We want a small toy robot that's also a spinning top, for kids of six and up. We sell online only, at about $18. It should stand on its feet like a figure, with arms that pose. It should spin upright on a point, split in two while it spins so that a smaller top carries on alone, and roll along the floor as a push car. Kids with two of them should be able to stand one top on the other. Everything changes over without tools. Plan on 200,000 a year. If the first sells, two more characters follow, and I don't want to pay for all the tooling again.

Getting the whole robot spinning upright mustn't ask more of a child than one ordinary stroke of the arm, about 10 N. If anything is pulled to work it, that has to take a hard 20 N, and anything pressed 15 N. They'll also lean on the car while they push it. The standing figure has to fit our carton insert: 115 mm high, 100 wide, 65 deep. Keep everything in the box under 120 g. It gets thrown about by couriers and dropped off tables, say 1 m onto a hard floor, and "arrived broken" or "doesn't work out of the box" is what kills us on returns. It must pass EN 71 and ASTM F963.

Factory cost should land near $3.50 packed. The factory has its own toolroom, moulding presses, pad printing and an assembly line. Around it are the usual suppliers: die casters, stampers, screw-machine and heading shops, spring makers, rubber moulders, motor and battery vendors, electronics assemblers, sheet metal and packaging. Use whichever make sense.

## Design

**What has to spin, and how fast**

The child holds the robot while charging it, so the energy must go into something inside: a flywheel. Its drag then carries the housing round. The hardest case is the whole robot on its point with a heavy head on top. I estimate that it stands from 7,500 rpm.

A motor with cells would also work. But two AAA cells weigh about 23 g, and they bring contacts, a locked hatch and a flat-battery return. At $3.50 the arm does the work.

The flywheel is a steel disc, 31 mm across and 7 mm thick, dished in the middle: 34 g and 4.2 kg mm². At 7,500 rpm it holds ½ × 4.2e-6 × 785² = 1.3 J. Die-cast zinc of the same shape has 16% less inertia, so the same spin would need 19% more energy from the child. Steel wins, struck from a slug and drilled. The leg sockets stop it growing: their tubes pass 0.4 mm from its rim.

**One belly for three toys**

The flywheel, gears, wheels and point all sit in a bowl-shaped belly. The point is underneath and four wheels are on the flat top. Released, the belly is the small top. Turned over and plugged into the body, it is the car. A separate chassis would need a second flywheel or no drive at all.

The legs plug in at x = ±18.7 mm, and the body has two pins at the same spacing. Upright, these pins key the belly's deck; in car mode they enter the leg sockets. An O-ring in each socket, squeezed by about a fifth, grips either one. The joint above each leg slopes 25°, which turns the shoe the right way. A dropped robot can shed a leg instead of snapping it.

New characters need new faces, ears and body shells, since head and waist are moulded in one; belly, legs and pull cord stay as they are.

**Getting the pull to the flywheel**

A toothed strap gives a long stroke in one moulding. The leg sockets lie on the diameter through the spin axis, so the strap has to pass beside them, with its pitch line 6.4 mm off the axis. A gear on the shaft that reached it directly would turn at only 2.5 m/s / 6.4 mm = 3,700 rpm. I put a 15-tooth idler between the strap and a 9-tooth pinion of 2.7 mm pitch radius: 2.5 m/s then gives 8,800 rpm.

The strap drives for about 195 mm, so 10 N gives 1.95 J against the 1.3 J needed.

On a fixed idler, pushing the strap in would drive the flywheel backwards. So the idler's pin floats 1.4 mm in slots. The teeth overlap by 1.14 mm, so it clicks clear as the strap enters. A thin leaf of the gear carrier pushes it back, and the pull holds it in mesh.

At a 20 N pull the idler's teeth see 6 × 20 × 1.12 / (3 × 1.03²) = 42 MPa with the load at their tips, against about 65 for acetal. The shaft bends by 60 N mm at its 2.1 mm step: 66 MPa, low for steel.

**Wheels that charge it too**

A 13-tooth face gear on the front axle, an 8-tooth pinion, a 26-tooth gear and the flywheel pinion give 13/8 × 26/9 = 4.7 to 1. Pushed at 0.5 m/s on 12 mm tyres, the flywheel reaches about 3,700 rpm. I estimate that the belly alone stands from 1,700.

A child can also stop the wheels dead with the flywheel at speed. The 26-tooth gear therefore grips its pinion's hexagon with two sprung jaws that slip at about 15 N mm. That is 15 × 13/8 / 6 = 4 N at the tyres.

**Bearings only where they pay**

The flywheel gets two bought 2 × 5 × 2.5 ball bearings, because friction there eats the spin. The axles turn at under 2,000 rpm and run in open slots of the acetal gear cover. All four slots are in that one piece, so the axles line up without a fit between mouldings.

**Letting go while spinning**

A single catch in the middle would be simplest, but the upturned bowl fills that space in car mode. So the deck has a barbed tab at the front and another at the back, each held by a stirrup. The button tips a rocker off the rear barb, and the rocker pushes a slider off the front one.

Each stirrup holds 0.8 mm of barb and moves 1.4 mm. One spring closes both, with 5.3 N shut and 6.6 N open. Through the rocker's 17.9 and 8.9 mm arms that is 2.6 to 3.3 N at the finger, before friction. Ramps on the barbs let the body click back on.

**A light head, and arms that stay put**

Weight high up costs flywheel speed, so the head's wall is 1 mm where the other shells have 1.2, and the face plate covers a window. The antenna is hollow, and the other ear's thicker neck helps to balance it.

Each arm traps a rubber ring, squeezed from 1.5 to 1.2 mm. An arm and hand of about 2 g, 12 mm out, ask for only 0.2 N mm to hold a pose.

**How it is made**

At 200,000 a year every plastic piece is injection moulded. Shells, bowl and legs are ABS. Latch, hubs and spur gears are acetal; the strap and the face gear are nylon. The bowl's strap slots are formed where two notches meet, so its tool needs no slides. The shaft and the driven axle are headed from wire; the free axle is only cut, chamfered and knurled. Screws, O-rings, gear pins and bearings are bought. There are no cables.

**Assembly and service**

The belly builds upward in the bowl: O-rings, bearing, rotor, gear carrier and gears, then the cover on two screws. The belt, axles and deck follow, on four more. The body's works lie between two shells closed by three screws. Small ABS pieces that a child might pull off are cemented. All nine screws can be undone for repair.

**Check against the brief**

- *Upright from a 10 N stroke:* to be tested. The sum leaves 0.65 J for losses. Below about 8 N I expect only the belly to stand.
- *Split while spinning:* the latch clears both barbs by 0.6 mm; release at speed to be tested.
- *Push car, leaned on:* to be tested. Two webs in the rear shell back the floor over its pins. The face gear's hump clears a flat floor by 0.9 mm with the axle pressed into its slots, less the tyres' squash under a leaning child, which is to be worked out. Carpet will rub: that needs larger tyres, or your word that hard floors will do.
- *Stacking:* a 3.6 mm hole takes the 3.2 mm point; to be tested.
- *Stands and poses:* it stands, with its mass near the spin axis and soles reaching 22.8 mm to front and back; the arm rings' grip is to be measured.
- *No tools:* met: legs and car plug into O-rings, and a button frees the belly.
- *Size:* met, 103 × 88 × 57 mm in 115 × 100 × 65.
- *Mass:* met by estimate, 93 g plus about 6 g for strap and handle, against 120 g.
- *20 N pull, 15 N push:* gear teeth and shaft stay below yield by sum, but without notch effect or fatigue, and the idler's teeth bend both ways at every turn. Both must be worked out before tooling; the whole load paths are to be tested.
- *Courier handling, 1 m drop, EN 71, ASTM F963:* to be tested.
- *More characters:* met for belly, legs and strap.
- *$3.50:* not costed; pieces, labour and packing must be added up before release. Hand power, moulded gears and axle slots, headed steel and only two ball bearings serve it; the long carton works against it.

Weak spots I accept: the strap works from the robot's left side only, and the left arm must be raised first. The strap is a loose piece that can be lost. It also asks for a long carton. With its handle the strap is 282 mm long; in a carton cut to the 115 mm insert it would lie bent round, and might take a set and jam at its first use. So the carton has to be 290 mm long inside, with the strap straight beside the insert and a fold in the board to keep the insert from sliding. It isn't drawn yet. This costs board and freight, and stays open until you agree to it.

design.py (build123d, millimetres) builds the pieces and their assembly, and ends with product, the parts list, where each made piece names the folder of its shop programs. Its other words: bodies: what moves as one, the first standing still; joins: how the copies of a body hold; joints: a tree, each at 0 in the pose drawn; after: joints that move first; holds_by: the pair that keeps a setting, or hand, or load; stops: copies that meet at the end of a range; couples: gears, screws, belts and cables; followers: pushed along until they touch; springs: their two ends; order: each copy with the way it comes from, and how far; show: about six seconds of the product at work; set: formed after fitting; comes_out: pulls right out; in_place: wound, tied or threaded where it sits; limbs: a latch, tab or flap that bends as part of its piece; yearly: how many are made in a year; spec: the ratings, loads, sizes and flows of such a product; turn: leaves its place by turning; aside: pushed off its place meanwhile. Part 1 of 2:

FILE: design.py
"""Spinning-top robot: an upper body with two arms, a belly that is a flywheel top and a car, two legs and a ripcord."""

import math
from functools import cache

from build123d import *


# Shells, bowl, deck and what they hold share one datum: the spin axis, at the floor.
WALL, DRAFT, CORE_DRAFT = 1.2, 1.0, 0.6
PLAY, PIN_PLAY, SEAT, PRESS, STRETCH = 0.2, 0.15, 0.1, 0.08, 0.3  # fits, on diameter
ROOM = 0.3  # between moulded faces that several tolerances lie between
PILOT = 0.8  # a tapping screw's hole, as a share of its size
GATE_WELL_D, GATE_SUNK = 1.6, 0.5  # a gate on a face that runs lies sunk, so that its stub stays clear
UP, DOWN, FORE, AFT, OUT, IN = (0, 0, 1), (0, 0, -1), (0, -1, 0), (0, 1, 0), (1, 0, 0), (-1, 0, 0)
SIDES = (1, -1)

# Head: half outlines (x, z) at the seam, the face and the back, and the curves (depth, fullness) that join them
SEAM = [(0, 44.4), (9, 46.4), (18.3, 53), (26, 63.5), (29.2, 76.6), (24.6, 87.3), (13, 93.6), (0, 95.2)]
FACE = [(0, 49.9), (6.2, 51.6), (12.8, 56.9), (18.6, 65.2), (21.7, 76), (18.2, 82.9), (9.6, 85.7), (0, 86.3)]
BACK = [(0, 60.3), (3.4, 61.2), (7, 64.1), (10.2, 68.7), (11.9, 74.6), (10, 78.4), (5.3, 80), (0, 80.3)]
FACE_Y, BACK_Y, HEAD_ROWS = 26.2, 27.2, 24
HEAD_WALL = 1  # thin, because each gram up here asks 3% more speed of the flywheel
FRONT_CURVE = [(0, 1), (16, 0.95), (25.6, 0.8), (FACE_Y, 0)]
REAR_CURVE = [(0, 1), (23.5, 0.96), (26.8, 0.89), (BACK_Y, 0)]
WAIST_R, WAIST_IN, WAIST_TOP, WAIST_BLEND = 24, 22.8, 65, 2
FACE_T, FACE_RIM, FACE_RIM_H = 1.1, 2.4, 0.6
FACE_PEGS, FACE_PEG_D, STAKE_D, STAKE_H = [(16.5, 77.5), (-16.5, 77.5), (0, 53.6)], 2.2, 3.4, 0.65
FACE_WINDOW, FACE_WINDOW_R = (9.5, 77, 62.5), 4.5
BODY_SCREWS, BODY_SCREW, WELL_D = [(18.4, 65.5), (-18.4, 65.5), (0, 85.5)], (2.2, 6.5), 4.7
BOSS_Y, BOSS_D, PILOT_L, SPIGOT_L, WELL_WALL = -5, 4.4, 14, 0.8, 1

# Shoulders, arms and hands
SHOULDER_X, SHOULDER_Z, LOBE_X, PAD_W, PAD_BOTTOM, PAD_TOP, PAD_CROWN_R = 28.6, 56.7, 26.8, 14.6, 40.8, 62.9, 60
PAD_STEP, PAD_BLEND, CUSHION, CUSHION_Z = (48.8, 51.6), 0.8, (9.4, 4.4, 0.4), 45.2
PAD_ROOM_X, PAD_ROOM_W, STUB_D, FLANGE_D, FRICTION_RING, SQUEEZE = 25.5, 11.6, 6, 8.6, (5.5, 1.5), 0.3
ARM_D, ARM_BEND, WRIST_X, WRIST_Z = 8.4, 9.6, 35.9, 47.4
WRIST_D, WRIST_FLATS, WRIST_L, ARM_CORE_D = 6, 5.4, 4.2, 3.2
CUFF_D, CUFF_H, HAND_DEPTH = 9.8, 3.3, 11
HAND, HAND_R, HAND_HOLE_R = (5.9, -5.5, -15.1), 2.1, 0.7  # corner centres: half width, top, bottom
HAND_HOLE = (3.9, -6.4, -12.9)
ARM_SWING = 126  # until the hand meets the head

# Ears: every outline is one triangle of corner centres, grown by a radius
EAR_X, EAR_Z, EAR = 29.1, 77, (6.7, 4.9, -5.6)
POD_R, TRIM_R, CENTRE_R, NECK_R = 5.6, 4.1, 2, 3
POD_T, TRIM_TOP, CENTRE_TOP, POD_EDGE = 5.7, 6.8, 8, 1.1
TRIM_SEAT, NECK_L, EAR_FLANGE_W, EAR_FLANGE_T = 4, 8, 1.5, 1.8
ANTENNA_TOP, ANTENNA_W, ANTENNA_T, ANTENNA_RIM = 103, 11.4, 5, 1.9

# Body floor: its pins are so long that the upturned bowl stays clear of it and of the latch
FLOOR_Z, FLOOR_FLAT, RIB_X, RIB_Y, RIB_T, CAR_PIN_END, TIP_HOLE_D = 53.8, 18.7, 6, 14.5, 1, 40.8, 4.2
FLOOR_TOP = FLOOR_Z + WALL
WEB_T, WEB_Y, WEB_L, WEB_LEAD, WEB_FLARE = 0.7, -3, 30, 1, 1.6  # the rear shell's webs over those pins

# Button and latch: the button tips a rocker off the deck's rear tab, and the rocker pushes a slider off the front one
BUTTON_Z, BUTTON, BUTTON_R, BUTTON_TOP = 73, (4.3, 2.4, -5.3), 1.1, 29.4
GUIDE_Y, NOSE_R, SLEEVE_X, SLEEVE_D, SLEEVE_L, GUIDE_PIN_D = 24.2, 1.1, 8.2, 4.5, 8.2, 2.4
LATCH_Y, LATCH_W, LATCH_T, LATCH_SWING, RAMP = 20, 7.4, 1.4, 9, 24  # the ramps' angle is from the upright
LATCH_FOOT, BAR_TOP, TRUNNION_D, TRUNNION_X, KNUCKLE_Y, KNUCKLE_Z, KNUCKLE_R = 45, 46.2, 2.4, 7.6, 0.9, 64, 1
ROCKER_W, ROCKER_GAP, ROCKER_SHOULDER_X, ROCKER_SHOULDER_Z = 8, 5.6, RIB_X - RIB_T / 2 - PLAY, (-3, 1)
RAIL_H, SLIDER_X, SLIDER_FEET, UPRIGHT_T = 4, 5.3, [(-17.3, -13.4), (13.4, 17.3)], 1.8
LIPS, GUIDE_WALL_Y, GUIDE_WALL_TOP, SLIDER_SHIFT = [(-17.4, -14.4), (13.4, 16.4)], 12, 57.4, 5
SPRING_Z, SPRING_D, SPRING_WIRE, SPRING_COILS, SPRING_FREE, SPRING_L, PIP_D, PIP_L = 57.1, 4, 0.45, 9, 16, 10, 2.8, 1.2
LATCH_Z, BUTTON_FLANGE_Y = FLOOR_Z + (TRUNNION_D + PLAY) / 2, GUIDE_Y - WALL
BUTTON_ARM, KNUCKLE_ARM, NOSE_L, SWING = BUTTON_Z - LATCH_Z, KNUCKLE_Z - LATCH_Z, BUTTON_TOP - WALL - LATCH_Y, math.radians(LATCH_SWING)
BUTTON_TRAVEL = BUTTON_ARM * math.sin(SWING) + (NOSE_L - NOSE_R) * (1 - math.cos(SWING))
SLIDER_TRAVEL = KNUCKLE_ARM * math.sin(SWING) - KNUCKLE_Y * (1 - math.cos(SWING))
SLIDER_FRONT, SLIDER_BACK = LATCH_Y + LATCH_T / 2 + ROOM, LATCH_Y - KNUCKLE_Y - KNUCKLE_R
SPRING_TOP = SLIDER_BACK - UPRIGHT_T
SPRING_FOOT = SPRING_TOP - SPRING_L

# Belt, bowl and deck
BELT_R, BELT_BOTTOM, BELT_TOP, RIM_R = 25, 40.3, 43.9, 23.3
BELT_Z = (BELT_BOTTOM + BELT_TOP) / 2
LIP_R, LIP_TOP, DECK_BOTTOM = 22.1, 41.5, 42.7
BUCKLE, STRAP, STRAP_X, BUCKLE_BAR = (18, 6, 25.7), (3, 6.9, 26.3), 4.8, (7, 2.2, 26)  # width, height, reach
CLASP, CLASP_RIB, CLASP_RIB_X = (15, 5.2, 25.6), (2, 3.8, 26.1), 3.5
LOOP, LOOP_EDGE, LOOP_ANGLE, BUCKLE_CROWN_R = (5, 4.4, 25.5), (0.8, 4.7, 25.8), 40, 45
BOWL_R, BOWL_BOTTOM, BOWL_KNEE, TIP_D, TIP_Z = 23.4, 21, (16.2, 27), 3.2, 17.7
LEG_X, HIP_Z, HIP_SLOPE, HIP_D, HIP_IN = 18.7, 26.3, 25, 8.7, 13.8
PEG_D, PEG_ROOT, SOCKET_TOP, UNPLUG, RELEASE = 3.7, 24.3, 33.6, 12, 20
GRIP_RING, GRIP_Z, GROOVE_W, SOCKET_BOSS_D, TUBE_D, CAR_PIN_D = (3.2, 1), 30.55, 1.2, 7.8, 5.8, 3.8
DECK_TOP, DECK_KNEE, PLATFORM_X, PLATFORM_Y, PLATFORM_TOP = 45.1, 18, 9.7, 17.8, 46.6
STACK_D, STACK_Z, STACK_RING_D, STACK_TOP = 9.4, 48.1, 6.4, 49
TAB_W, TAB_T, TAB_Y, TAB_TOP, TAB_R, BARB_W, BARB_Y, BARB_Z = 8, 1.4, 19, 48.2, 1.2, 4.4, 20.1, 46.8
STIRRUP_X, STIRRUP_RAMP = BARB_W / 2 + ROOM, (BAR_TOP - LATCH_FOOT) * math.tan(math.radians(RAMP))
CUP, CUP_TOP, HUMP_X, HUMP_R = [(15.8, -5.8, 1), (22, -3.4, 1.5), (22, 3.4, 1.5), (15.8, 5.8, 1)], 45.6, 3.1, 5
DECK_SCREWS, DECK_SCREW, DECK_WELL_D = [(a * 17.5, b * 11) for a in SIDES for b in SIDES], (1.7, 6), 3.5
DECK_SEAT, DECK_BOSS_Z, DECK_BOSS_D, DECK_PILOT_L, RIM_PAD_W = 43.2, 42, 3.8, 5.5, 8
BRIDGE_R, BRIDGE_ANGLES = 21, (32, 66)

# Wheels
AXLE_Y, AXLE_Z, TYRE_D, TYRE_W, TYRE_X, TYRE_EDGE = 10, 44.3, 12, 4.2, 10.3, 0.5
TYRE_MOULDED_D = TYRE_D - 0.5  # it swells to its size when it is stretched over the hub's drum and ribs
TREAD_N, TREAD_GROOVE, TREAD_ANGLE = 24, (0.4, 0.2), 35  # grooves a row; width and depth
SHAFT_D, HUB_D, HUB_BOSS_D, HUB_WEB, HUB_NOSE_X, AXLE_L = 2, 8.2, 4.2, 1.6, 9.85, 27.4
SADDLE_W, SADDLE_X, SADDLE_TOP, SADDLE_EASE = 5, (8.2, 9.75), 45.1, 0.1

# Gear train: 13/8 x 26/9 = 4.7 from the tyres to the flywheel; the rack drives the idler. All teeth are greased
PRESSURE, THINNING, MODULE, CROWN_MODULE = 20, 0.06, 0.6, 0.5
PINION_N, IDLER_N, LARGE_N, SMALL_N, CROWN_N = 9, 15, 26, 8, 13
PINION_SHIFT, IDLER_SHIFT, SMALL_SHIFT = 0.35, 0.2, 0.3
PINION, IDLER = (MODULE, PINION_N, PINION_SHIFT, 0.9), (MODULE, IDLER_N, IDLER_SHIFT, 1)  # module, teeth, shift, addendum
LARGE, SMALL = (MODULE, LARGE_N, 0, 1), (CROWN_MODULE, SMALL_N, SMALL_SHIFT, 0.85)
GEAR_Z, GEAR_TOP, SMALL_TOP, RACK_Y = 34.9, 37.9, 41.05, 6.4
GEAR_W = GEAR_TOP - GEAR_Z
CROWN_R, CROWN_HUB_R, CROWN_SECTIONS = 3.9, 2.75, (3.05, 3.25, 3.6, 4)
CROWN_TIP, CROWN_ROOT, CROWN_FLOAT = 1.75, 2.9, 0.1  # from the axis of the clutch pinion; the teeth still run free when the axle floats in
CLUTCH_FLATS, CLUTCH_CORNERS, CLUTCH_GRIP, JAW_T, JAW_SLIT, CLUTCH_ROOM_D = 4.2, 4.6, 0.04, 0.8, 1, 11.6
IDLER_Y = RACK_Y - MODULE * (IDLER_N / 2 + IDLER_SHIFT)
IDLER_X = -math.sqrt((MODULE * ((IDLER_N + PINION_N) / 2 + IDLER_SHIFT + PINION_SHIFT)) ** 2 - IDLER_Y**2)
COMPOUND_X = math.sqrt((MODULE * ((LARGE_N + PINION_N) / 2 + PINION_SHIFT)) ** 2 - AXLE_Y**2)
IDLER_AT, COMPOUND_AT = (IDLER_X, IDLER_Y), (COMPOUND_X, -AXLE_Y)
GEAR_PIN_D, GEAR_PIN_L, IDLER_PIN_L, GEAR_PIN_Z, GEAR_HUB_D = 1.5, 9, 6, 34, 3.8
IDLER_GATE_R, COMPOUND_GATE_R = 2.5, CLUTCH_ROOM_D / 2
# The idler is a freewheel: its pin floats in two slots, so that it clicks over the flywheel pinion while the cord goes in.
# A leaf of the carrier puts it back in mesh, and the pull holds it there
IDLER_FLOAT, IDLER_SLOT_W, IDLER_PAD_W = 1.4, GEAR_PIN_D + PIN_PLAY, 3
IDLER_SLOT_AT, IDLER_SLOT_L = (IDLER_X - IDLER_FLOAT / 2, IDLER_Y), IDLER_FLOAT + GEAR_PIN_D + SEAT / 2
LEAF_T, LEAF_SLIT, LEAF_ROOT, LEAF_PAD_L, LEAF_PAD_TOP, LEAF_SWING = 0.9, 1, -12.4, 4.6, 36.4, 6
LEAF_X, LEAF_TIP = IDLER_X - MODULE * (IDLER_N / 2 + IDLER_SHIFT + 1) - SEAT, IDLER_Y + LEAF_PAD_L / 2
CROWN_KNURL_D, CROWN_STOP, CROWN_BACK = 2.3, COMPOUND_X + CROWN_TIP, SADDLE_X[0] - SEAT / 2

# Rotor and gearbox
FLYWHEEL_D, FLYWHEEL_T, FLYWHEEL_Z, FLYWHEEL_BEVEL, FLYWHEEL_EDGE = 31, 7, 26, (3.3, 2.6), 0.5
FLYWHEEL_WELL, FLYWHEEL_BORE = (17, 14, 3), 2.35  # diameter at the mouth and at the floor, and depth
BEARING_D, BEARING_W, RING_D, LOWER_BEARING_Z, UPPER_BEARING_Z, END_PLAY = 5, 2.5, 3, 23, 38.8, 0.25
JOURNAL_D, COLLAR_D, COLLAR_L, FLYWHEEL_KNURL_D, PINION_KNURL_D, SHAFT_Z, SHAFT_L = 1.98, 2.9, 0.6, 2.4, 2.1, 22.8, 18.7
WELL_FLOOR = FLYWHEEL_Z + FLYWHEEL_T - FLYWHEEL_WELL[2]
HOOD_D, HOOD_REACH, HOOD_ROOF = 5.8, 0.9, SMALL_TOP + PIN_PLAY
CARRIER_Z, CARRIER_R, CARRIER_X, COVER_Z, COVER_X, COVER_Y = 33.5, 19.2, 14.8, 38.2, 9.8, 19.2
CARRIER_TOP, COVER_TOP = CARRIER_Z + WALL, COVER_Z + WALL
POSTS, PILLARS = [(a * 10.7, b * 14.3) for a in SIDES for b in SIDES], [(6, 13), (-6, 13), (-7, -12)]
POST_D, PILLAR_D, POST_PEG_D, POST_PEG_L = 3.6, 3, 1.6, 1.5
COVER_SCREWS, FRONT_REST, MIDDLE_REST, REST_D = [(s * 4.5, s * 17.4) for s in SIDES], (9, -18.6), (7.6, 0.8), 2.4

# Ripcord
CORD_TEETH, CORD_BACK, CORD_LEAD, CORD_NECK, CORD_T = 118, 2.3, 9, 5, 3
CORD_NOSE, FLARE = (4, 0.9), (2.5, 0.3)  # length and depth of the lead-ins, on the strap and in its channel
CORD_HOME, CORD_STARTED, CORD_OUT = 22.9, 1.5, 70  # the handle meets the bowl; teeth past the idler at the start; the pull that frees it
ANCHOR = (7, 9.5, 5.6)  # start, end and width of the head inside the handle
CHANNEL = (RACK_Y - MODULE - ROOM, RACK_Y + CORD_BACK + SEAT)
SLOT_X, SLOT_LEAN = 19.5, 3
CORD_MID = (CORD_BACK - MODULE) / 2
HANDLE = [(0, 3.2), (16, 5.6), (16.6, 4.8), (18, 4.8), (21, 5.8), (24.5, 3.7), (37.6, 3.7, 6.5), (31, 22.3), (35, 23.8), (37.5, 21.8), (46, 6), (44.4, 4.4), (44.4, 0)]
HANDLE_FIELD = [(26, 2.4), (39, 2.4, 7.6), (32.8, 21.6), (34.7, 22.3), (36.4, 21), (44.2, 6.2), (42.8, 4.8), (42.8, 0)]
HANDLE_SHIELD = [(27, 0), (36, 3, 8), (38.5, 4.8), (40, 2.4), (42.8, 2.4), (42.8, 0)]
HANDLE_RIB = [(38.4, 9), (40, 9.4), (38.8, 13.6), (38.9, 15), (37.8, 15.6), (35.6, 19.8), (34.8, 19.4), (36.4, 15), (36.1, 13.9), (37.2, 13.1)]
HANDLE_HORN = [(39.4, 5.6), (40.8, 4), (42.4, 5.6), (42.4, 7.4)]
HANDLE_PANEL = [(1.5, 0), (1.5, 2.4), (15.6, 4.5), (16.4, 3.8), (18.2, 3.8), (20.8, 4.7), (24.4, 2.6), (25, 0)]
HANDLE_SPEAR, HANDLE_GEM = [(4, 0), (15, 3.3), (16.5, 1.4), (19.5, 2.6), (19.5, 0)], [(7.5, 0), (14.5, 1.6), (15.5, 0)]
HANDLE_T, RELIEF, HANDLE_SEAM, HANDLE_EYE, HANDLE_KNOB = 3, 0.45, 0.2, (22.2, 3.6, 2.2, 1), (44, 3, 6.4)  # eye: place and three diameters; knob: place, length, width
HANDLE_PEGS, HANDLE_PEG_D, HANDLE_PEG_L = [(13, 2.6), (37.3, 15)], 1.8, 1.4

# Legs
SOLE_L, SOLE_W, SOLE_H, SHOE_STEP, SHOE_TOP, SHOE_LEAN, SHOE_R = 45.6, 25, 7.2, 0.3, 16.6, 3, 9
ANKLE, ANKLE_R, ANKLE_TOP, POST_LEG_D = (14.2, 11), 3.4, 19.2, 7.2
ANKLE_Z, SPIGOT_D, SPIGOT_FLATS, SPIGOT_Z, LEG_CORE_D = 15, 5.6, 5, 11.6, 2.8
SHOE_PEG_Y, SHOE_PEG_D, SHOE_PEG_L = 13, 4.4, 2.8


def tan(degrees):
    return math.tan(math.radians(degrees))


def section(points, plane=Plane.XZ):
    """A closed outline; a third number on a point rounds that corner."""
    with BuildSketch(plane) as sketch:
        Polygon(*[p[:2] for p in points], align=None)
        for p in points:
            if len(p) > 2:
                fillet(sketch.vertices().sort_by_distance((p[0], p[1], 0))[0], p[2])
    return sketch.sketch


def oblong(u0, u1, v0, v1, plane, r=0):
    with BuildSketch(plane) as sketch, Locations(((u0 + u1) / 2, (v0 + v1) / 2)):
        RectangleRounded(abs(u1 - u0), abs(v1 - v0), r) if r else Rectangle(abs(u1 - u0), abs(v1 - v0))
    return sketch.sketch


def triangle(corners, r, plane, crown=0.2):
    """A triangle on its point, with round corners and a slightly crowned top."""
    half, top, bottom = corners
    with BuildSketch(plane) as sketch:
        Polygon((0, bottom), (half, top), (0, top + crown), (-half, top), align=None)
        offset(amount=r)
    return sketch.sketch


def stadium(length, width, z):
    with BuildSketch(level(z)) as sketch:
        SlotOverall(length, width, rotation=90)
    return sketch.sketch


def flatted(d, flats, z):
    """A round with two flats that face front and back."""
    with BuildSketch(level(z)) as sketch:
        Circle(d / 2)
        Rectangle(2 * d, flats, mode=Mode.INTERSECT)
    return sketch.sketch


def level(z):
    return Plane.XY.offset(z)


def across(y):
    return Plane.XZ.offset(-y)


def peg(at, way, d, length, draft=0.0, lead=0.0, ball=False):
    """A round pin, or the core of a hole: d across at its root, narrowing by the draft, chamfered or domed at its tip."""
    r = d / 2 - length * tan(draft)
    with BuildPart() as pin:
        with BuildSketch(Plane.XZ):
            with BuildLine():
                short = r if ball else lead
                Polyline((0, length), (0, 0), (d / 2, 0), (r, length - short))
                if ball:
                    RadiusArc((r, length - r), (0, length), -r)
                else:
                    Polyline((r, length - lead), *([(r - lead, length)] if lead else []), (0, length))
            make_face()
        revolve(axis=Axis.Z)
    return Plane(at, z_dir=way) * pin.part


def spigot(at, d, flats, length):
    """A plug that points down, with two flats against turning and a lead-in."""
    with BuildPart() as plug:
        extrude(flatted(d, flats, 0), 0.4 - length)
        extrude(flatted(d, flats, 0.4 - length), -0.4, taper=25)
    return Pos(at) * plug.part


def mouth(at, way, d, lead=0.3):
    """The lead-in of a hole."""
    return Solid.make_cone(d / 2 + lead, d / 2 - 0.1, lead + 0.1, Plane(at, z_dir=way))


def gate_well(r):
    """A dimple for the gate in a wheel's underside, r from its axis."""
    return peg((r, 0, 0), UP, GATE_WELL_D, GATE_SUNK, 10)


def closed(half):
    """The whole outline of a shape that is given on one side of its first axis."""
    return half + [(p[0], -p[1], *p[2:]) for p in half[::-1] if p[1]]


# Upper body


def contour(half, y, inset=0.0):
    """The head's rounded triangle through a half outline, at depth y."""
    whole, seam = ([*h, *[(-x, z) for x, z in h[-2::-1]]] for h in (half, SEAM))
    steps = [sum(map(math.dist, seam[:k], seam[1 : k + 1])) for k in range(len(seam))]
    points = [Vector(x, y, z) for x, z in whole[:-1]]
    ways = [(p - a).normalized() + (b - p).normalized() for a, p, b in zip(points[-1:] + points, points, points[1:] + points)]
    points = [p + way.normalized().cross(Vector(AFT)) * inset for p, way in zip(points, ways)]
    return Face(Wire(Edge.make_spline(points, periodic=True, parameters=steps)))


@cache
def head(side, inset=0.0):
    """The front (-1) or rear (1) half of the head, or the same shape set in by a wall."""
    end, poles = (FACE, FRONT_CURVE) if side < 0 else (BACK, REAR_CURVE)
    curve, depth = Edge.make_bezier(*[(y, 10 * full) for y, full in poles]), poles[-1][0]
    rows = []
    for p in curve.positions([k / HEAD_ROWS for k in range(HEAD_ROWS + 1)]):
        full = p.Y / 10
        half = [(a + (c - a) * full, b + (d - b) * full) for (a, b), (c, d) in zip(end, SEAM)]
        rows.append(contour(half, side * p.X * (1 - inset / depth), inset * (0.3 + 0.7 * full)))
    with BuildPart() as body:
        loft(rows)
    return body.part


def half_disc(r, side, z):
    with BuildSketch(level(z)) as sketch:
        Circle(r)
        split(bisect_by=Plane.XZ, keep=Keep.TOP if side < 0 else Keep.BOTTOM)
    return sketch.sketch


@cache
def shoulder_pad():
    """The left pad: a crowned block for the arm, and a lobe with a cushion that hangs over the belt."""
    crown = Axis((SHOULDER_X - PAD_CROWN_R, 0, 0), UP)
    half, lean = PAD_W / 2, PAD_W / 2 * tan(2)
    with BuildPart() as pad:
        corners = [(0, PAD_BOTTOM), (half, PAD_BOTTOM + lean, 3.2), (half, PAD_TOP - 3 * lean, 4.6), (0, PAD_TOP)]
        extrude(section(corners + [(-p[0], *p[1:]) for p in corners[2:0:-1]], Plane.YZ.offset(18)), 12, dir=OUT)
        flank = [(16, 38), (LOBE_X, 38), (LOBE_X, PAD_STEP[0], 2), (SHOULDER_X, PAD_STEP[1], 2), (SHOULDER_X, 66), (16, 66)]
        revolve(section(flank).rotate(crown, -15), crown, 30, mode=Mode.INTERSECT)
        outer = [e for e in pad.edges() if e.bounding_box().min.X > WAIST_R and e.bounding_box().size.Z > 1e-3]
        fillet([e for e in outer if abs(e.center().Y) > half - 2.5 or not PAD_BOTTOM + 1 < e.center().Z < PAD_TOP - 1.5], 0.9)
    with BuildPart() as cushion:
        width, height, rise = CUSHION
        extrude(oblong(-width / 2, width / 2, CUSHION_Z - height / 2, CUSHION_Z + height / 2, Plane.YZ.offset(LOBE_X - 1), 1.6), 2, taper=8)
        revolve(oblong(20, LOBE_X + rise, 38, 50, Plane.XZ).rotate(crown, -15), crown, 30, mode=Mode.INTERSECT)
    return pad.part + cushion.part


def ear_window(reach=12):
    return Pos(EAR_X - 8, 0, EAR_Z) * Solid.extrude(triangle(EAR, NECK_R + PLAY / 4, Plane.YZ).face(), (reach, 0, 0))


def shoulder_bores():
    return [peg((s * WAIST_R, 0, SHOULDER_Z), (s, 0, 0), STUB_D, 6) for s in SIDES]


def pad_room(side):
    return Solid.extrude_taper(oblong(-PAD_ROOM_X, PAD_ROOM_X, 36, PAD_TOP - 1.6, across(0)).face(), (0, side * PAD_ROOM_W / 2, 0), DRAFT)


@cache
def shell(side):
    """What the front (-1) and the rear (1) shell have in common."""
    with BuildPart() as part:
        add(head(side))
        extrude(half_disc(WAIST_R, side, BELT_TOP - 2), WAIST_TOP - BELT_TOP + 2, dir=UP)
        fillet(max(part.edges(Select.NEW), key=lambda e: e.length), WAIST_BLEND)
        pad = split(shoulder_pad(), Plane.XZ, Keep.TOP if side < 0 else Keep.BOTTOM, mode=Mode.PRIVATE)
        add([pad, pad.mirror(Plane.YZ)])
        fillet([e for e in part.edges(Select.NEW) if abs(e.center().X) > WAIST_R - 2], PAD_BLEND)
        add(head(side, HEAD_WALL), mode=Mode.SUBTRACT)
        extrude(half_disc(WAIST_IN, side, 38), WAIST_TOP - 37, dir=UP, mode=Mode.SUBTRACT)
        add(pad_room(side), mode=Mode.SUBTRACT)
        # The rim rests on the deck and clears the belt; it rises from the seam for draft.
        add(peg((0, 0, BELT_TOP), (0, side * tan(CORE_DRAFT), -1), 2 * (BELT_R + 2 * PLAY), 6), mode=Mode.SUBTRACT)
        add([ear_window(), ear_window().mirror(Plane.YZ)], mode=Mode.SUBTRACT)
        add(shoulder_bores(), mode=Mode.SUBTRACT)
        # Two notched ribs take the body floor by its guide walls
        for s in SIDES:
            rib = oblong(s * (RIB_X - RIB_T / 2), s * (RIB_X + RIB_T / 2), FLOOR_Z - 1.9, GUIDE_WALL_TOP + 2, across(side * RIB_Y))
            add(extrude(rib, 12, dir=(0, side, 0), taper=-CORE_DRAFT, mode=Mode.PRIVATE) & head(side, WALL / 2))
        extrude(oblong(-RIB_X - 2, RIB_X + 2, -FLOOR_FLAT, FLOOR_FLAT, level(FLOOR_Z)), GUIDE_WALL_TOP + SEAT - FLOOR_Z, mode=Mode.SUBTRACT)
    return part.part


def face_window():
    return Solid.extrude(triangle(FACE_WINDOW, FACE_WINDOW_R, across(-FACE_Y), 0.1).face(), (0, 2 * WALL, 0))


def make_front_shell():
    inner = head(-1, WALL / 2)
    with BuildPart() as part:
        add(shell(-1))
        # Screw bosses
        for x, z in BODY_SCREWS:
            add(peg((x, BOSS_Y, z), FORE, BOSS_D, 22, -0.5) & inner)
            add(peg((x, BOSS_Y, z), FORE, PILOT * BODY_SCREW[0], PILOT_L, 0.5), mode=Mode.SUBTRACT)
            add(mouth((x, BOSS_Y, z), FORE, PILOT * BODY_SCREW[0]), mode=Mode.SUBTRACT)
        # Two ledges stop the slider
        for s in SIDES:
            ledge = oblong(s * STIRRUP_X, s * RIB_X, FLOOR_TOP + 0.1, FLOOR_TOP + 0.1 + RIB_T, across(-SLIDER_FRONT - SLIDER_TRAVEL))
            add(extrude(ledge, 5, dir=FORE, taper=-CORE_DRAFT, mode=Mode.PRIVATE) & inner)
        # The face plate closes a window that lightens the head; holes take its pegs
        add(face_window(), mode=Mode.SUBTRACT)
        for x, z in FACE_PEGS:
            add([peg((x, -FACE_Y, z), AFT, FACE_PEG_D + PLAY / 2, WALL), mouth((x, -FACE_Y, z), AFT, FACE_PEG_D + PLAY / 2)], mode=Mode.SUBTRACT)
    return part.part


def button_outline(grow, y):
    return triangle(BUTTON, BUTTON_R + grow, across(y).shift_origin((0, y, BUTTON_Z)), 0.1)


def button_window():
    with BuildPart() as window:
        extrude(button_outline(PLAY, GUIDE_Y), 4, dir=AFT, taper=CORE_DRAFT)
    return window.part


def make_rear_shell():
    inner = head(1, WALL / 2) + Solid.make_box(48, 12, 31, Plane((-24, -11, 60)))
    seat = BOSS_Y + WALL
    with BuildPart() as part:
        add(shell(1))
        # A web under each lower well backs the body floor over its pin, where the car is pressed on its wheels
        for x, z in BODY_SCREWS[:2]:
            half = [(WEB_T / 2, FLOOR_TOP + PLAY), (WEB_T / 2, z - WELL_D / 2 - WEB_FLARE, WALL), (WEB_T / 2 + WEB_FLARE, z - WELL_D / 2), (WEB_T / 2 + WEB_FLARE, z)]
            outline = [(x + s * p[0], *p[1:]) for s in SIDES for p in half[::s]]
            with BuildPart(mode=Mode.PRIVATE) as web:
                extrude(section(outline, across(WEB_Y)), WEB_L, dir=AFT, taper=-0.5)
                chamfer(web.edges().group_by(Axis.Y)[0].sort_by(Axis.Z)[0], WEB_LEAD)
            add([web.part & inner, web.part & peg((0, 0, FLOOR_Z), UP, WAIST_R + WAIST_IN, z - FLOOR_Z)])
        # Screw wells; their ends go over the front shell's bosses and locate it.
        for x, z in BODY_SCREWS:
            add(peg((x, BOSS_Y - SPIGOT_L, z), AFT, WELL_D - 0.2 + 2 * WELL_WALL, 36, -0.5) & inner)
            fillet([e for e in part.edges(Select.NEW) if e.bounding_box().min.Y > RIB_Y], WELL_WALL / 2)
            add(peg((x, seat, z), AFT, WELL_D - 0.2, 34, -0.5), mode=Mode.SUBTRACT)
            add(peg((x, BOSS_Y, z), AFT, BODY_SCREW[0] + PLAY, 2), mode=Mode.SUBTRACT)
            add(peg((x, BOSS_Y, z), FORE, BOSS_D + PLAY / 2, 2, -5), mode=Mode.SUBTRACT)
        # The button's window and its guide
        extrude(button_outline(WALL, GUIDE_Y), BACK_Y - WALL / 2 - GUIDE_Y, dir=AFT, taper=-DRAFT)
        add(button_window(), mode=Mode.SUBTRACT)
        # Two pins keep the button square, wherever the finger presses
        for s in SIDES:
            add(peg((s * SLEEVE_X, BACK_Y - WALL / 2, BUTTON_Z), FORE, GUIDE_PIN_D, BACK_Y - GUIDE_Y + SLEEVE_L + BUTTON_TRAVEL, 0.5, 0.4))
        # Seats for the rocker's trunnions; the edge of the body floor closes them
        half = (TRUNNION_D + PLAY) / 2
        seat = [(RIB_Y - 1, LATCH_Z - half), (LATCH_Y + half - 0.05, LATCH_Z - half, half - 0.1), (LATCH_Y + half - 0.05, LATCH_Z + half, half - 0.1), (RIB_Y - 1, LATCH_Z + half)]
        extrude(section(seat, Plane.YZ), RIB_X + 2, both=True, mode=Mode.SUBTRACT)
    return part.part


def face_blank():
    """The face plate as moulded, with straight pegs; eyes and mouth are printed on it."""
    front = -FACE_Y - FACE_T
    with BuildPart() as part:
        loft([contour(FACE, y, inset) for inset, y in ((0, -FACE_Y), (0.2, front), (FACE_RIM / 2 - 0.3, front - FACE_RIM_H))])
        loft([contour(FACE, y, inset) for inset, y in ((FACE_RIM / 2, front - FACE_RIM_H - 0.1), (FACE_RIM - 0.45, front - 0.4), (FACE_RIM, front))], mode=Mode.SUBTRACT)
        for x, z in FACE_PEGS:
            add(peg((x, -FACE_Y, z), AFT, FACE_PEG_D, HEAD_WALL + STAKE_H * (STAKE_D / FACE_PEG_D) ** 2, lead=0.3))
    return part.part


def make_face_plate():
    """Its pegs are heat-staked inside the front shell"""
    with BuildPart() as part:
        add(face_blank())
        split(bisect_by=across(HEAD_WALL - FACE_Y))
        add([peg((x, HEAD_WALL - FACE_Y, z), AFT, STAKE_D, STAKE_H, lead=0.2) for x, z in FACE_PEGS])
    return part.part


@cache
def behind_wall(depth):
    """The hollow of the head from an ear's origin, set back from the wall by depth."""
    half = Pos(-EAR_X - depth, 0, -EAR_Z) * head(1, HEAD_WALL)
    return half + half.mirror(Plane.XZ)


def ear(antenna):
    """An ear pod, its origin on its inner face. The wall of the shells lies between the pod and a flange on its neck."""
    with BuildPart() as part:
        extrude(triangle(EAR, POD_R, Plane.YZ.offset(POD_EDGE)), POD_T - POD_EDGE, dir=OUT, taper=DRAFT)
        extrude(triangle(EAR, POD_R, Plane.YZ.offset(POD_EDGE)), POD_EDGE, dir=IN, taper=DRAFT)
        fillet(part.edges().group_by(Axis.X)[0] + part.edges().group_by(Axis.X)[-1], POD_EDGE - 0.1)
        if antenna:
            add(antenna_blade())
        extrude(triangle(EAR, NECK_R, Plane.YZ), NECK_L, dir=IN, taper=DRAFT)
        # The flange follows the wall all round the window, so that the ear can't rock
        add(extrude(triangle(EAR, NECK_R + EAR_FLANGE_W, Plane.YZ), NECK_L, dir=IN, mode=Mode.PRIVATE) & behind_wall(0))
        add(behind_wall(EAR_FLANGE_T), mode=Mode.SUBTRACT)
        extrude(triangle(EAR, TRIM_R + PLAY / 4, Plane.YZ.offset(TRIM_SEAT)), POD_T, dir=OUT, mode=Mode.SUBTRACT)
        # The pod is cored out under the trim
        extrude(triangle(EAR, TRIM_R - 0.5, Plane.YZ.offset(TRIM_SEAT)), TRIM_SEAT - WALL, dir=IN, taper=DRAFT, mode=Mode.SUBTRACT)
        extrude(triangle(EAR, CENTRE_R, Plane.YZ.offset(TRIM_SEAT)), TRIM_SEAT - WALL, dir=IN, taper=-DRAFT)
        extrude(triangle(EAR, CENTRE_R, Plane.YZ.offset(TRIM_SEAT)), CENTRE_TOP - TRIM_SEAT, dir=OUT)
        fillet(part.edges().group_by(Axis.X)[-1], POD_EDGE)
        extrude(triangle(EAR, CENTRE_R - 0.95, Plane.YZ.offset(-NECK_L)), NECK_L + CENTRE_TOP - WALL, dir=OUT, taper=DRAFT, mode=Mode.SUBTRACT)
        if antenna:
            # Only this neck is cored wider: the other ear's thicker one balances the antenna in the spin
            extrude(triangle(EAR, NECK_R - 1.1, Plane.YZ.offset(-NECK_L)), NECK_L, dir=OUT, taper=DRAFT, mode=Mode.SUBTRACT)
    return part.part


def antenna_blade():
    top, foot, half = ANTENNA_TOP - EAR_Z, EAR[1] + POD_R - 1.2, ANTENNA_W / 2

    def outline(x, inset, low):
        y, z = half - inset, top - inset
        return section([(-y, low), (y, low), (y, z, y - 0.2), (-y, z, y - 0.2)], Plane.YZ.offset(x))

    with BuildPart() as blade:
        extrude(outline(POD_EDGE, 0, foot), ANTENNA_T - POD_EDGE + 0.1, dir=OUT, taper=DRAFT)
        extrude(outline(POD_EDGE, 0, foot), POD_EDGE - 0.2, dir=IN, taper=DRAFT)
        for end, r in ((0, 0.8), (-1, 1.7)):
            fillet([e for e in blade.edges().group_by(Axis.X)[end] if e.center().Z > foot + 1], r)
        extrude(outline(0.5, ANTENNA_RIM, foot + 2.5), 1, dir=IN, mode=Mode.SUBTRACT)
        extrude(outline(0.5 + WALL, ANTENNA_RIM + 0.6, foot + 2.7), ANTENNA_T, dir=OUT, taper=-5, mode=Mode.SUBTRACT)
    return blade.part


def make_ear():
    return ear(antenna=False)


def make_antenna_ear():
    return ear(antenna=True)


def make_ear_trim():
    with BuildPart() as part:
        extrude(triangle(EAR, TRIM_R, Plane.YZ.offset(TRIM_SEAT)), TRIM_TOP - TRIM_SEAT, dir=OUT)
        fillet(part.edges().group_by(Axis.X)[-1], 0.8)
        extrude(triangle(EAR, CENTRE_R + SEAT / 2, Plane.YZ), CENTRE_TOP, dir=OUT, mode=Mode.SUBTRACT)
    return part.part


# The arm's origin is on the shoulder's axis, at the face of the pad.
WRIST = (WRIST_X - SHOULDER_X, 0, WRIST_Z - SHOULDER_Z)
RING_GAP = FRICTION_RING[1] - SQUEEZE
STUB_END = PAD_ROOM_X - SHOULDER_X - RING_GAP - WALL


def arm_cores():
    """Two cores hollow the arm from its ends"""
    return [peg((STUB_END, 0, -0.2), OUT, ARM_CORE_D, 3.9 - STUB_END, DRAFT, ball=True), peg((WRIST[0] - 0.1, 0, WRIST[2] - WRIST_L), UP, ARM_CORE_D, WRIST_L + 6.2, DRAFT, ball=True)]


def make_arm():
    with BuildPart() as part:
        with BuildSketch(Plane(WRIST)):
            Circle(ARM_D / 2)
        revolve(axis=Axis((WRIST[0] - ARM_BEND, 0, WRIST[2]), FORE), revolution_arc=90)
        split(bisect_by=Plane.YZ)
        # The flange squeezes a rubber ring against the pad's wall, so that the arm stays where it is put
        add(peg((STUB_END, 0, 0), OUT, STUB_D - PLAY, 0.5 - STUB_END))
        add(peg((STUB_END + WALL, 0, 0), IN, FLANGE_D, WALL, lead=0.3))
        add(spigot(WRIST, WRIST_D - SEAT, WRIST_FLATS - SEAT, WRIST_L))
        add(arm_cores(), mode=Mode.SUBTRACT)
    return part.part


def wrist_socket(above=0):
    return Solid.extrude(flatted(WRIST_D, WRIST_FLATS, above).face(), (0, 0, -WRIST_L - PLAY - above))


def make_hand():
    """Its origin is the middle of the cuff's top."""
    with BuildPart() as part:
        extrude(triangle(HAND, HAND_R, Plane.XZ, 0.1), HAND_DEPTH / 2, both=True, taper=DRAFT)
        extrude(triangle(HAND_HOLE, HAND_HOLE_R, Plane.XZ, 0.1), HAND_DEPTH / 2, both=True, taper=-DRAFT, mode=Mode.SUBTRACT)
        fillet(part.edges().group_by(Axis.Y)[0] + part.edges().group_by(Axis.Y)[-1], 0.7)
        add(peg((0, 0, -CUFF_H - 2.4), UP, CUFF_D, CUFF_H + 2.4, lead=0.4))
        add(wrist_socket(), mode=Mode.SUBTRACT)
    return part.part


def sleeve_bores():
    return [peg((s * SLEEVE_X, GUIDE_Y, BUTTON_Z), FORE, GUIDE_PIN_D + SEAT, SLEEVE_L, 0.5) for s in SIDES]


def make_button():
    with BuildPart() as part:
        extrude(button_outline(0.05, GUIDE_Y), BUTTON_TOP - GUIDE_Y, dir=AFT, taper=CORE_DRAFT)
        fillet(part.edges().group_by(Axis.Y)[-1], 0.7)
        # A flange keeps it in, and carries a long sleeve on each side; the latch's nose lies in its hollow
        extrude(button_outline(WALL, GUIDE_Y), WALL, dir=FORE)
        with BuildSketch(across(GUIDE_Y)), Locations((0, BUTTON_Z)):
            SlotCenterToCenter(2 * SLEEVE_X, SLEEVE_D + 0.4)
        extrude(amount=WALL, dir=FORE)
        add([peg((s * SLEEVE_X, GUIDE_Y, BUTTON_Z), FORE, SLEEVE_D, SLEEVE_L, CORE_DRAFT) for s in SIDES])
        add(sleeve_bores() + [mouth((s * SLEEVE_X, GUIDE_Y, BUTTON_Z), FORE, GUIDE_PIN_D + SEAT) for s in SIDES], mode=Mode.SUBTRACT)
        extrude(button_outline(-0.95, BUTTON_FLANGE_Y), BUTTON_TOP - WALL - BUTTON_FLANGE_Y, dir=AFT, taper=DRAFT, mode=Mode.SUBTRACT)
    return part.part


def make_latch_rocker():
    """Two shoulders between the shell's ribs keep its stirrup in line with the barb of the deck's rear tab; its origin is on the pivot"""
    t, thick, half, (low, high) = LATCH_T / 2, TRUNNION_D / 2 - 0.1, ROCKER_W / 2, ROCKER_SHOULDER_Z
    foot, bar, top = LATCH_FOOT - LATCH_Z, BAR_TOP - LATCH_Z, BUTTON_ARM + 2.2
    with BuildPart() as part:
        back = [(t, foot), (t, bar + 3), (thick + 0.2, -2), (thick + 0.2, KNUCKLE_ARM), (t, top)]
        front = [(-t, top), (-thick, KNUCKLE_ARM), (-thick, -2), (-t, bar + 3), (-t, bar), (STIRRUP_RAMP - t, foot)]
        extrude(section(back + front, Plane.YZ), ROCKER_SHOULDER_X, both=True)
        add(peg((-half, -KNUCKLE_Y, KNUCKLE_ARM), OUT, 2 * KNUCKLE_R, ROCKER_W))
        side = [(half, foot, 1), (half, low - 1), (ROCKER_SHOULDER_X, low), (ROCKER_SHOULDER_X, high), (half, high + 1), (half, top, 3)]
        extrude(section(side + [(-p[0], *p[1:]) for p in side[::-1]]), 3, both=True, mode=Mode.INTERSECT)
        extrude(oblong(-ROCKER_GAP / 2, ROCKER_GAP / 2, bar, TAB_TOP + 0.5 - LATCH_Z, Plane.XZ), 3, both=True, mode=Mode.SUBTRACT)
        for way in (OUT, IN):
            add(peg((0, 0, 0), way, TRUNNION_D, TRUNNION_X, lead=0.3))
        add(peg((0, 0, BUTTON_ARM), AFT, 2 * (NOSE_R + NOSE_L * tan(DRAFT)), NOSE_L, DRAFT, ball=True))
    return part.part


def stirrup_gap():
    """The room between the legs of the slider's stirrup."""
    return Solid.extrude_taper(oblong(-STIRRUP_X, STIRRUP_X, 0.2 + LATCH_T / 2 - LATCH_Y, -SLIDER_FRONT - 2, level(BAR_TOP)).face(), (0, 0, 15), -0.5)


def pip(y, way):
    """It centres an end of the spring."""
    return peg((0, y, SPRING_Z), way, PIP_D, PIP_L, lead=0.4)


def make_latch_slider():
    """Two rails on four feet, with a stirrup for the deck's front tab and an upright for the spring and the rocker"""
    y, half, base = LATCH_Y - LATCH_T / 2, LATCH_W / 2, level(FLOOR_TOP)
    with BuildPart() as part:
        for s in SIDES:
            extrude(oblong(s * (half - WALL), s * (half + 0.05), -SLIDER_FRONT, SLIDER_BACK, base), RAIL_H, taper=CORE_DRAFT)
            for near, far in SLIDER_FEET:
                extrude(oblong(s * (half - 0.5), s * SLIDER_X, near, far, base), WALL)
        extrude(oblong(-half, half, 0.3 - y, 0.3 + WALL - y, base), RAIL_H - 1)
        lean = KNUCKLE_ARM * tan(0.5)
        extrude(oblong(-half - 0.1, half + 0.1, SPRING_TOP - 0.02, SLIDER_BACK + lean, base), KNUCKLE_Z + WALL - FLOOR_TOP, taper=0.5)
        add(pip(SPRING_TOP + 0.05, FORE))
        rows = [(LATCH_FOOT, half, y + STIRRUP_RAMP, y + LATCH_T), (BAR_TOP, half + 0.1, y, y + LATCH_T + 0.02), (FLOOR_TOP, half + 0.9, y - 0.2, SLIDER_FRONT)]
        loft([oblong(-w, w, -a, -b, level(z)) for z, w, a, b in rows], ruled=True)
        add(stirrup_gap(), mode=Mode.SUBTRACT)
    return part.part


def make_latch_spring():
    with BuildPart() as part:
        with BuildSketch():
            Circle(SPRING_D / 2)
            Circle(SPRING_D / 2 - SPRING_WIRE, mode=Mode.SUBTRACT)
        extrude(amount=SPRING_L)
    return part.part


def floor_windows():
    """The steel under the lips and under the spring's pip comes up through the floor."""
    lip = SLIDER_X + SEAT
    rooms = [(s * (lip - 1.5), s * lip, near - 0.1, far + 0.1, WALL + PIN_PLAY) for s in SIDES for near, far in LIPS]
    rooms.append((-PIP_D / 2 - 0.1, PIP_D / 2 + 0.1, SPRING_FOOT, SPRING_FOOT + PIP_L + 0.3, SPRING_Z - FLOOR_TOP))
    return [Solid.extrude(oblong(*room, level(FLOOR_Z)).face(), (0, 0, WALL + height)) for *room, height in rooms]

def make_body_floor():
    """It carries the slider and its spring. Its two pins key the deck, or plug into the leg sockets of the upturned belly"""
    r, end, lip, lug = WAIST_IN - PLAY, FLOOR_FLAT - 0.05, SLIDER_X + SEAT, SPRING_D / 2 + 0.2
    with BuildPart() as part:
        with BuildSketch(level(FLOOR_Z)):
            Circle(r)
            Rectangle(4 * r, 2 * end, mode=Mode.INTERSECT)
            Circle(TIP_HOLE_D / 2, mode=Mode.SUBTRACT)
        extrude(amount=WALL)
        for s in SIDES:
            add(peg((s * LEG_X, 0, FLOOR_Z), DOWN, CAR_PIN_D, FLOOR_Z - CAR_PIN_END, 0.5, 0.6))
            # Guide walls, with lips over the slider's feet
            for t in SIDES:
                extrude(oblong(s * lip, s * (lip + WALL), t * GUIDE_WALL_Y, t * end, level(FLOOR_TOP)), GUIDE_WALL_TOP - FLOOR_TOP)
            for near, far in LIPS:
                extrude(oblong(s * (lip - 1.3), s * lip, near, far, level(GUIDE_WALL_TOP)), FLOOR_TOP + WALL + PIN_PLAY - GUIDE_WALL_TOP)
        add(floor_windows(), mode=Mode.SUBTRACT)
        # The spring's lug
        foot = [(SPRING_FOOT, FLOOR_TOP), (SPRING_FOOT, SPRING_Z), (SPRING_FOOT - 0.03, SPRING_Z + lug), (SPRING_FOOT - WALL, SPRING_Z + lug), (SPRING_FOOT - 2, FLOOR_TOP)]
        extrude(section(foot, Plane.YZ), lug, both=True)
        add(pip(SPRING_FOOT - 0.05, AFT))
    return part.part


# Belly


def dish(inset, top):
    """The bowl's body of revolution, set in by a wall, and straight from the belt upward."""
    knee = (BOWL_KNEE[0] - 0.66 * inset, BOWL_KNEE[1] + 0.75 * inset)
    with BuildPart() as body:
        with BuildSketch(Plane.XZ):
            with BuildLine():
                ThreePointArc((1, BOWL_BOTTOM + inset), knee, (BOWL_R - inset, BELT_BOTTOM))
                Polyline((BOWL_R - inset, BELT_BOTTOM), *([(BOWL_R - inset, top)] if top > BELT_BOTTOM else []), (0, top), (0, BOWL_BOTTOM + inset), (1, BOWL_BOTTOM + inset))
            make_face()
        revolve(axis=Axis.Z)
    return body.part


def hip_plane(x):
    """The slanted joint between a leg and its block; it clocks the shoe."""
    return Plane((x, 0, HIP_Z), z_dir=(-tan(HIP_SLOPE), 0, 1))


def cord_notch(outside):
    """The ripcord's slot is where a notch from below, outside, meets one from above, inside."""
    z0, z1 = (26, COVER_Z) if outside else (LIP_TOP + 2, CARRIER_TOP)
    x = lambda z: SLOT_X + (z - CARRIER_TOP) * tan(SLOT_LEAN)
    far, flare = (27, 0.2) if outside else (16, 0.1)
    ends = [oblong(x(z), far, CHANNEL[0] - more, CHANNEL[1] + more, level(z)) for z, more in ((z0, flare), (z1, 0))]
    return Solid.make_loft([end.wire() for end in ends], ruled=True)


def ring_pocket(side):
    """The groove of a leg's grip ring, open above for the deck's tube, and toward the flywheel, where no wall has room."""
    x, bottom, (bore, cord) = side * LEG_X, GRIP_Z - GROOVE_W / 2, GRIP_RING
    with BuildPart() as pocket:
        add(peg((x, 0, bottom), UP, bore + 2 * cord, GROOVE_W))
        add(peg((x, 0, bottom + GROOVE_W - PIN_PLAY), UP, TUBE_D, BELT_BOTTOM - bottom, -0.5))
        extrude(oblong(x, x - side * SOCKET_BOSS_D / 2, -1.4, 1.4, level(bottom)), 5)
    return pocket.part


def make_bowl():
    inner = dish(WALL / 2, BELT_TOP)
    with BuildPart() as block:
        with BuildSketch(level(BELT_BOTTOM - 0.8)), Locations(((HIP_IN + LEG_X + HIP_D / 2) / 2, 0)):
            SlotOverall(LEG_X + HIP_D / 2 - HIP_IN, HIP_D)
        extrude(amount=-18, taper=CORE_DRAFT)
        split(bisect_by=hip_plane(LEG_X))
        fillet(block.faces().sort_by(Axis.Z)[0].edges(), 0.4)
    with BuildPart() as part:
        add(dish(0, BELT_BOTTOM))
        add([block.part, block.part.mirror(Plane.YZ)])
        add(peg((0, 0, BOWL_BOTTOM + 0.5), DOWN, TIP_D + 0.1, BOWL_BOTTOM + 0.5 - TIP_Z, DRAFT, ball=True))
        add(peg((0, 0, BELT_BOTTOM), UP, 2 * RIM_R, LIP_TOP - BELT_BOTTOM, lead=0.2))
        add(dish(WALL, BELT_TOP), mode=Mode.SUBTRACT)
        for s in SIDES:
            # Leg sockets, each with the pocket of its grip ring, and a pad behind each cord slot
            boss = peg((s * LEG_X, 0, GRIP_Z + GROOVE_W / 2 - PIN_PLAY), DOWN, SOCKET_BOSS_D, 7, -CORE_DRAFT) & inner
            add(boss - peg((0, 0, BOWL_BOTTOM), UP, FLYWHEEL_D + 0.7, 12, -CORE_DRAFT))
            add([peg((s * LEG_X, 0, PEG_ROOT), UP, PEG_D + SEAT, GRIP_Z - PEG_ROOT, CORE_DRAFT), ring_pocket(s)], mode=Mode.SUBTRACT)
            pad = oblong(s * (SLOT_X - WALL), s * 23, CHANNEL[0] - WALL, CHANNEL[1] + WALL, level(CARRIER_TOP))
            add(extrude(pad, 7, dir=DOWN, taper=-DRAFT, mode=Mode.PRIVATE) & inner)
        # Bosses for the screws of the deck and the gear cover, a rest for the cover, posts for the carrier and the lower bearing's seat
        for at in [(x, y, DECK_BOSS_Z) for x, y in DECK_SCREWS] + [(x, y, COVER_Z) for x, y in COVER_SCREWS]:
            add(peg(at, DOWN, DECK_BOSS_D, 12, -CORE_DRAFT) & inner)
            add([peg(at, DOWN, PILOT * DECK_SCREW[0], DECK_PILOT_L, CORE_DRAFT), mouth(at, DOWN, PILOT * DECK_SCREW[0], 0.2)], mode=Mode.SUBTRACT)
        add(peg((*FRONT_REST, COVER_Z), DOWN, REST_D, 8, -CORE_DRAFT) & inner)
        for x, y in POSTS:
            add(peg((x, y, CARRIER_Z), DOWN, POST_D, 8, -DRAFT) & inner)
            add([peg((x, y, CARRIER_Z), DOWN, POST_PEG_D + PLAY / 2, POST_PEG_L + ROOM), mouth((x, y, CARRIER_Z), DOWN, POST_PEG_D + PLAY / 2, 0.2)], mode=Mode.SUBTRACT)
        seat_top = LOWER_BEARING_Z + BEARING_W
        add(peg((0, 0, seat_top), DOWN, BEARING_D + 2 * WALL, seat_top - BOWL_BOTTOM - 1.1, -DRAFT))
        add([peg((0, 0, seat_top), DOWN, BEARING_D - PRESS / 2, BEARING_W), mouth((0, 0, seat_top), DOWN, BEARING_D)], mode=Mode.SUBTRACT)
        add(peg((0, 0, LOWER_BEARING_Z), DOWN, RING_D + 1, LOWER_BEARING_Z - BOWL_BOTTOM - WALL, 5), mode=Mode.SUBTRACT)
        for outside in (True, False):
            add([cord_notch(outside), cord_notch(outside).mirror(Plane.YZ)], mode=Mode.SUBTRACT)
    return part.part


def belt_fitting(size, r, x=0, crown=BUCKLE_CROWN_R):
    """A raised plate on the front of the belt, with a crowned face."""
    width, height, reach = size
    with BuildPart() as plate:
        extrude(oblong(x - width / 2, x + width / 2, BELT_Z - height / 2, BELT_Z + height / 2, across(-18), r), 10, dir=FORE)
        face = [(0, BELT_Z - 5), (crown - 0.1, BELT_Z - 5), (crown, BELT_Z), (crown - 0.1, BELT_Z + 5), (0, BELT_Z + 5)]
        add(Pos(0, crown - reach) * revolve(section(face), Axis.Z, mode=Mode.PRIVATE), mode=Mode.INTERSECT)
        back = [(0, BELT_Z - 5), (WAIST_R + 3 * PLAY, BELT_Z - 5), (WAIST_R + 2 * PLAY, BELT_Z), (WAIST_R + 3 * PLAY, BELT_Z + 5), (0, BELT_Z + 5)]
        revolve(section(back), Axis.Z, mode=Mode.SUBTRACT)
    return plate.part


def bridges(outside, bottom, top, more=0):
    """Four arcs, each from a deck screw past the corner of a wheel well."""
    start, end = BRIDGE_ANGLES
    arc = Solid.revolve(oblong(BRIDGE_R, outside, bottom, top, Plane.XZ).face(), end - start + 2 * more, Axis.Z)
    return [arc.rotate(Axis.Z, turn + angle - more) for turn in (0, 180) for angle in (start, -end)]


def make_belt():
    inside = RIM_R + PLAY
    with BuildPart() as part:
        # A flange is clamped between bowl and deck; notches round the deck's screw bosses and bridges keep it from turning
        revolve(oblong(LIP_R + 0.1, inside + 0.5, LIP_TOP, DECK_BOTTOM, Plane.XZ), Axis.Z)
        add([peg((x, y, LIP_TOP), UP, DECK_WELL_D + 1.8, DECK_BOTTOM - LIP_TOP) for x, y in DECK_SCREWS], mode=Mode.SUBTRACT)
        add(bridges(BELT_R, BELT_BOTTOM, BELT_TOP, 0.5), mode=Mode.SUBTRACT)
        revolve(section([(inside, BELT_BOTTOM), (BELT_R, BELT_BOTTOM, 0.5), (BELT_R, BELT_TOP, 0.5), (inside, BELT_TOP)]), Axis.Z)
        add([belt_fitting(BUCKLE, 1), belt_fitting(BUCKLE_BAR, 0)] + [belt_fitting(STRAP, 0.5, s * STRAP_X) for s in SIDES])
        loop = [belt_fitting(LOOP, 0.5, crown=LOOP[2]), *(belt_fitting(LOOP_EDGE, 0.3, s * (LOOP[0] / 2 - 0.3), LOOP_EDGE[2]) for s in SIDES)]
        add([p.rotate(Axis.Z, s * LOOP_ANGLE) for s in SIDES for p in loop])
        add([p.rotate(Axis.Z, 180) for p in (belt_fitting(CLASP, 1.8, crown=30), *(belt_fitting(CLASP_RIB, 0.5, s * CLASP_RIB_X, 30) for s in SIDES))])
    return part.part


def barb_window():
    """The steel under a tab's barb comes up through the deck."""
    return Solid.extrude_taper(oblong(-BARB_W / 2 - 0.3, BARB_W / 2 + 0.3, TAB_Y - 0.1, BARB_Y + 0.4, level(DECK_BOTTOM)).face(), (0, 0, BARB_Z - DECK_BOTTOM), 1.5)


def hump():
    with BuildPart() as cover:
        top, far = AXLE_Z + HUMP_R, PLATFORM_X - 0.1
        revolve(section([(HUMP_X - 0.1, AXLE_Z), (far, AXLE_Z), (far - 0.1, top, 1.1), (HUMP_X, top, 1.1)], across(-AXLE_Y)), Axis((0, -AXLE_Y, AXLE_Z), OUT))
        split(bisect_by=level(PLATFORM_TOP - 1))
    return cover.part


def make_deck():
    under, side_in, roof = DECK_TOP - 1.3, PLATFORM_X - WALL, AXLE_Z + SHAFT_D / 2 + PLAY
    with BuildPart() as part:
        above = [(0, DECK_TOP), (DECK_KNEE, DECK_TOP), (WAIST_IN - 0.4, BELT_TOP + 0.3), (WAIST_IN - PLAY, BELT_TOP), (RIM_R, BELT_TOP)]
        below = [(RIM_R, DECK_BOTTOM), (LIP_R - 0.2, DECK_BOTTOM), (DECK_KNEE - 0.2, under), (0, under)]
        revolve(section(above + below), Axis.Z)
        # The rim is deeper where the wheel wells narrow it: the latch's pull goes this way to the screws
        add(bridges(RIM_R - 0.05, DECK_BOSS_Z, BELT_TOP - 0.5))
        # A pad at the front and at the back fills the draft of the body's rim, so that the belly doesn't rock
        with BuildSketch(level(BELT_TOP)):
            Circle(RIM_R)
            Rectangle(RIM_PAD_W, 4 * RIM_R, mode=Mode.INTERSECT)
        extrude(amount=WAIST_IN * tan(CORE_DRAFT) - 0.01)
        # The platform between the wheels, the hump over the crown gear and the boss with the stacking hole
        extrude(oblong(-PLATFORM_X, PLATFORM_X, -PLATFORM_Y, PLATFORM_Y, level(under), 1), PLATFORM_TOP - under)
        fillet(part.edges().group_by(Axis.Z)[-1], 0.5)
        add(hump())
        boss, collar = STACK_D / 2, STACK_RING_D / 2
        revolve(section([(0, PLATFORM_TOP), (boss, PLATFORM_TOP), (boss, STACK_Z, 0.7), (collar, STACK_Z), (collar, STACK_TOP, 0.5), (0, STACK_TOP)]), Axis.Z)
        add(peg((0, 0, STACK_TOP), DOWN, TIP_D + 0.4, 2.2, DRAFT), mode=Mode.SUBTRACT)
        extrude(oblong(-side_in, side_in, WALL - PLATFORM_Y, PLATFORM_Y - WALL, level(DECK_BOTTOM), 0.5), roof - DECK_BOTTOM, mode=Mode.SUBTRACT)
        add(peg((side_in, -AXLE_Y, AXLE_Z), IN, 2 * (CROWN_R + 0.25), side_in - HUMP_X - WALL), mode=Mode.SUBTRACT)
        for s in SIDES:
            # A tab with a barb at each end, so that the belly goes in either way round
            with BuildPart(mode=Mode.PRIVATE) as tab:
                extrude(oblong(-TAB_W / 2, TAB_W / 2, s * (TAB_Y - TAB_T), s * TAB_Y, level(under + 0.3)), TAB_TOP - under - 0.3, taper=0.5)
                fillet(tab.edges().group_by(Axis.Z)[-1].filter_by(Axis.Y), TAB_R)
            add(tab.part)
            ramp = [(BARB_Y, BARB_Z), (BARB_Y, BARB_Z + 0.15), (BARB_Y - tan(RAMP), BARB_Z + 1.15), (TAB_Y + 0.35, TAB_TOP)]
            extrude(section([(s * y, z) for y, z in [(TAB_Y - 0.5, BARB_Z), *ramp, (TAB_Y - 0.5, TAB_TOP)]], Plane.YZ), BARB_W / 2, both=True)
            add(barb_window().rotate(Axis.Z, 90 - 90 * s), mode=Mode.SUBTRACT)
            # A cup for each pin of the body floor
            extrude(section([(s * x, s * y, r) for x, y, r in CUP], level(BELT_TOP)), CUP_TOP - BELT_TOP, dir=UP, taper=5)
            # It goes on as a tube that closes the grip ring's groove, and ends the leg's socket
            end = GRIP_Z + GROOVE_W / 2
            add(peg((s * LEG_X, 0, BELT_TOP), DOWN, TUBE_D, BELT_TOP - end, 0.5, 0.2))
            add([peg((s * LEG_X, 0, CAR_PIN_END), UP, PEG_D + SEAT, CUP_TOP - CAR_PIN_END, -CORE_DRAFT), mouth((s * LEG_X, 0, CUP_TOP), DOWN, PEG_D + PLAY, 0.5)], mode=Mode.SUBTRACT)
            add([peg((s * LEG_X, 0, end), UP, PEG_D + SEAT / 2, SOCKET_TOP - end), peg((s * LEG_X, 0, end), UP, PEG_D - 1.2, CAR_PIN_END - WALL - end, CORE_DRAFT)], mode=Mode.SUBTRACT)
        for x, y in DECK_SCREWS:
            add(peg((x, y, DECK_BOSS_Z), UP, DECK_WELL_D + 1.7, BELT_TOP - DECK_BOSS_Z))
            add([peg((x, y, DECK_SEAT), UP, DECK_WELL_D, 3), peg((x, y, DECK_BOSS_Z), UP, DECK_SCREW[0] + PLAY, 3)], mode=Mode.SUBTRACT)
        for s in SIDES:
            # Wheel wells, and notches round the saddles: the deck only roofs the axles' slots
            y, half, notch = s * AXLE_Y, TYRE_D / 2 + 0.4, SADDLE_W / 2 + ROOM
            for t in SIDES:
                extrude(oblong(t * PLATFORM_X, t * (TYRE_X + TYRE_W + 0.3), y - half, y + half, level(DECK_BOSS_Z), 0.5), 5, mode=Mode.SUBTRACT)
            extrude(oblong(-PLATFORM_X, PLATFORM_X, y - notch, y + notch, level(roof)), -3, mode=Mode.SUBTRACT)
    return part.part
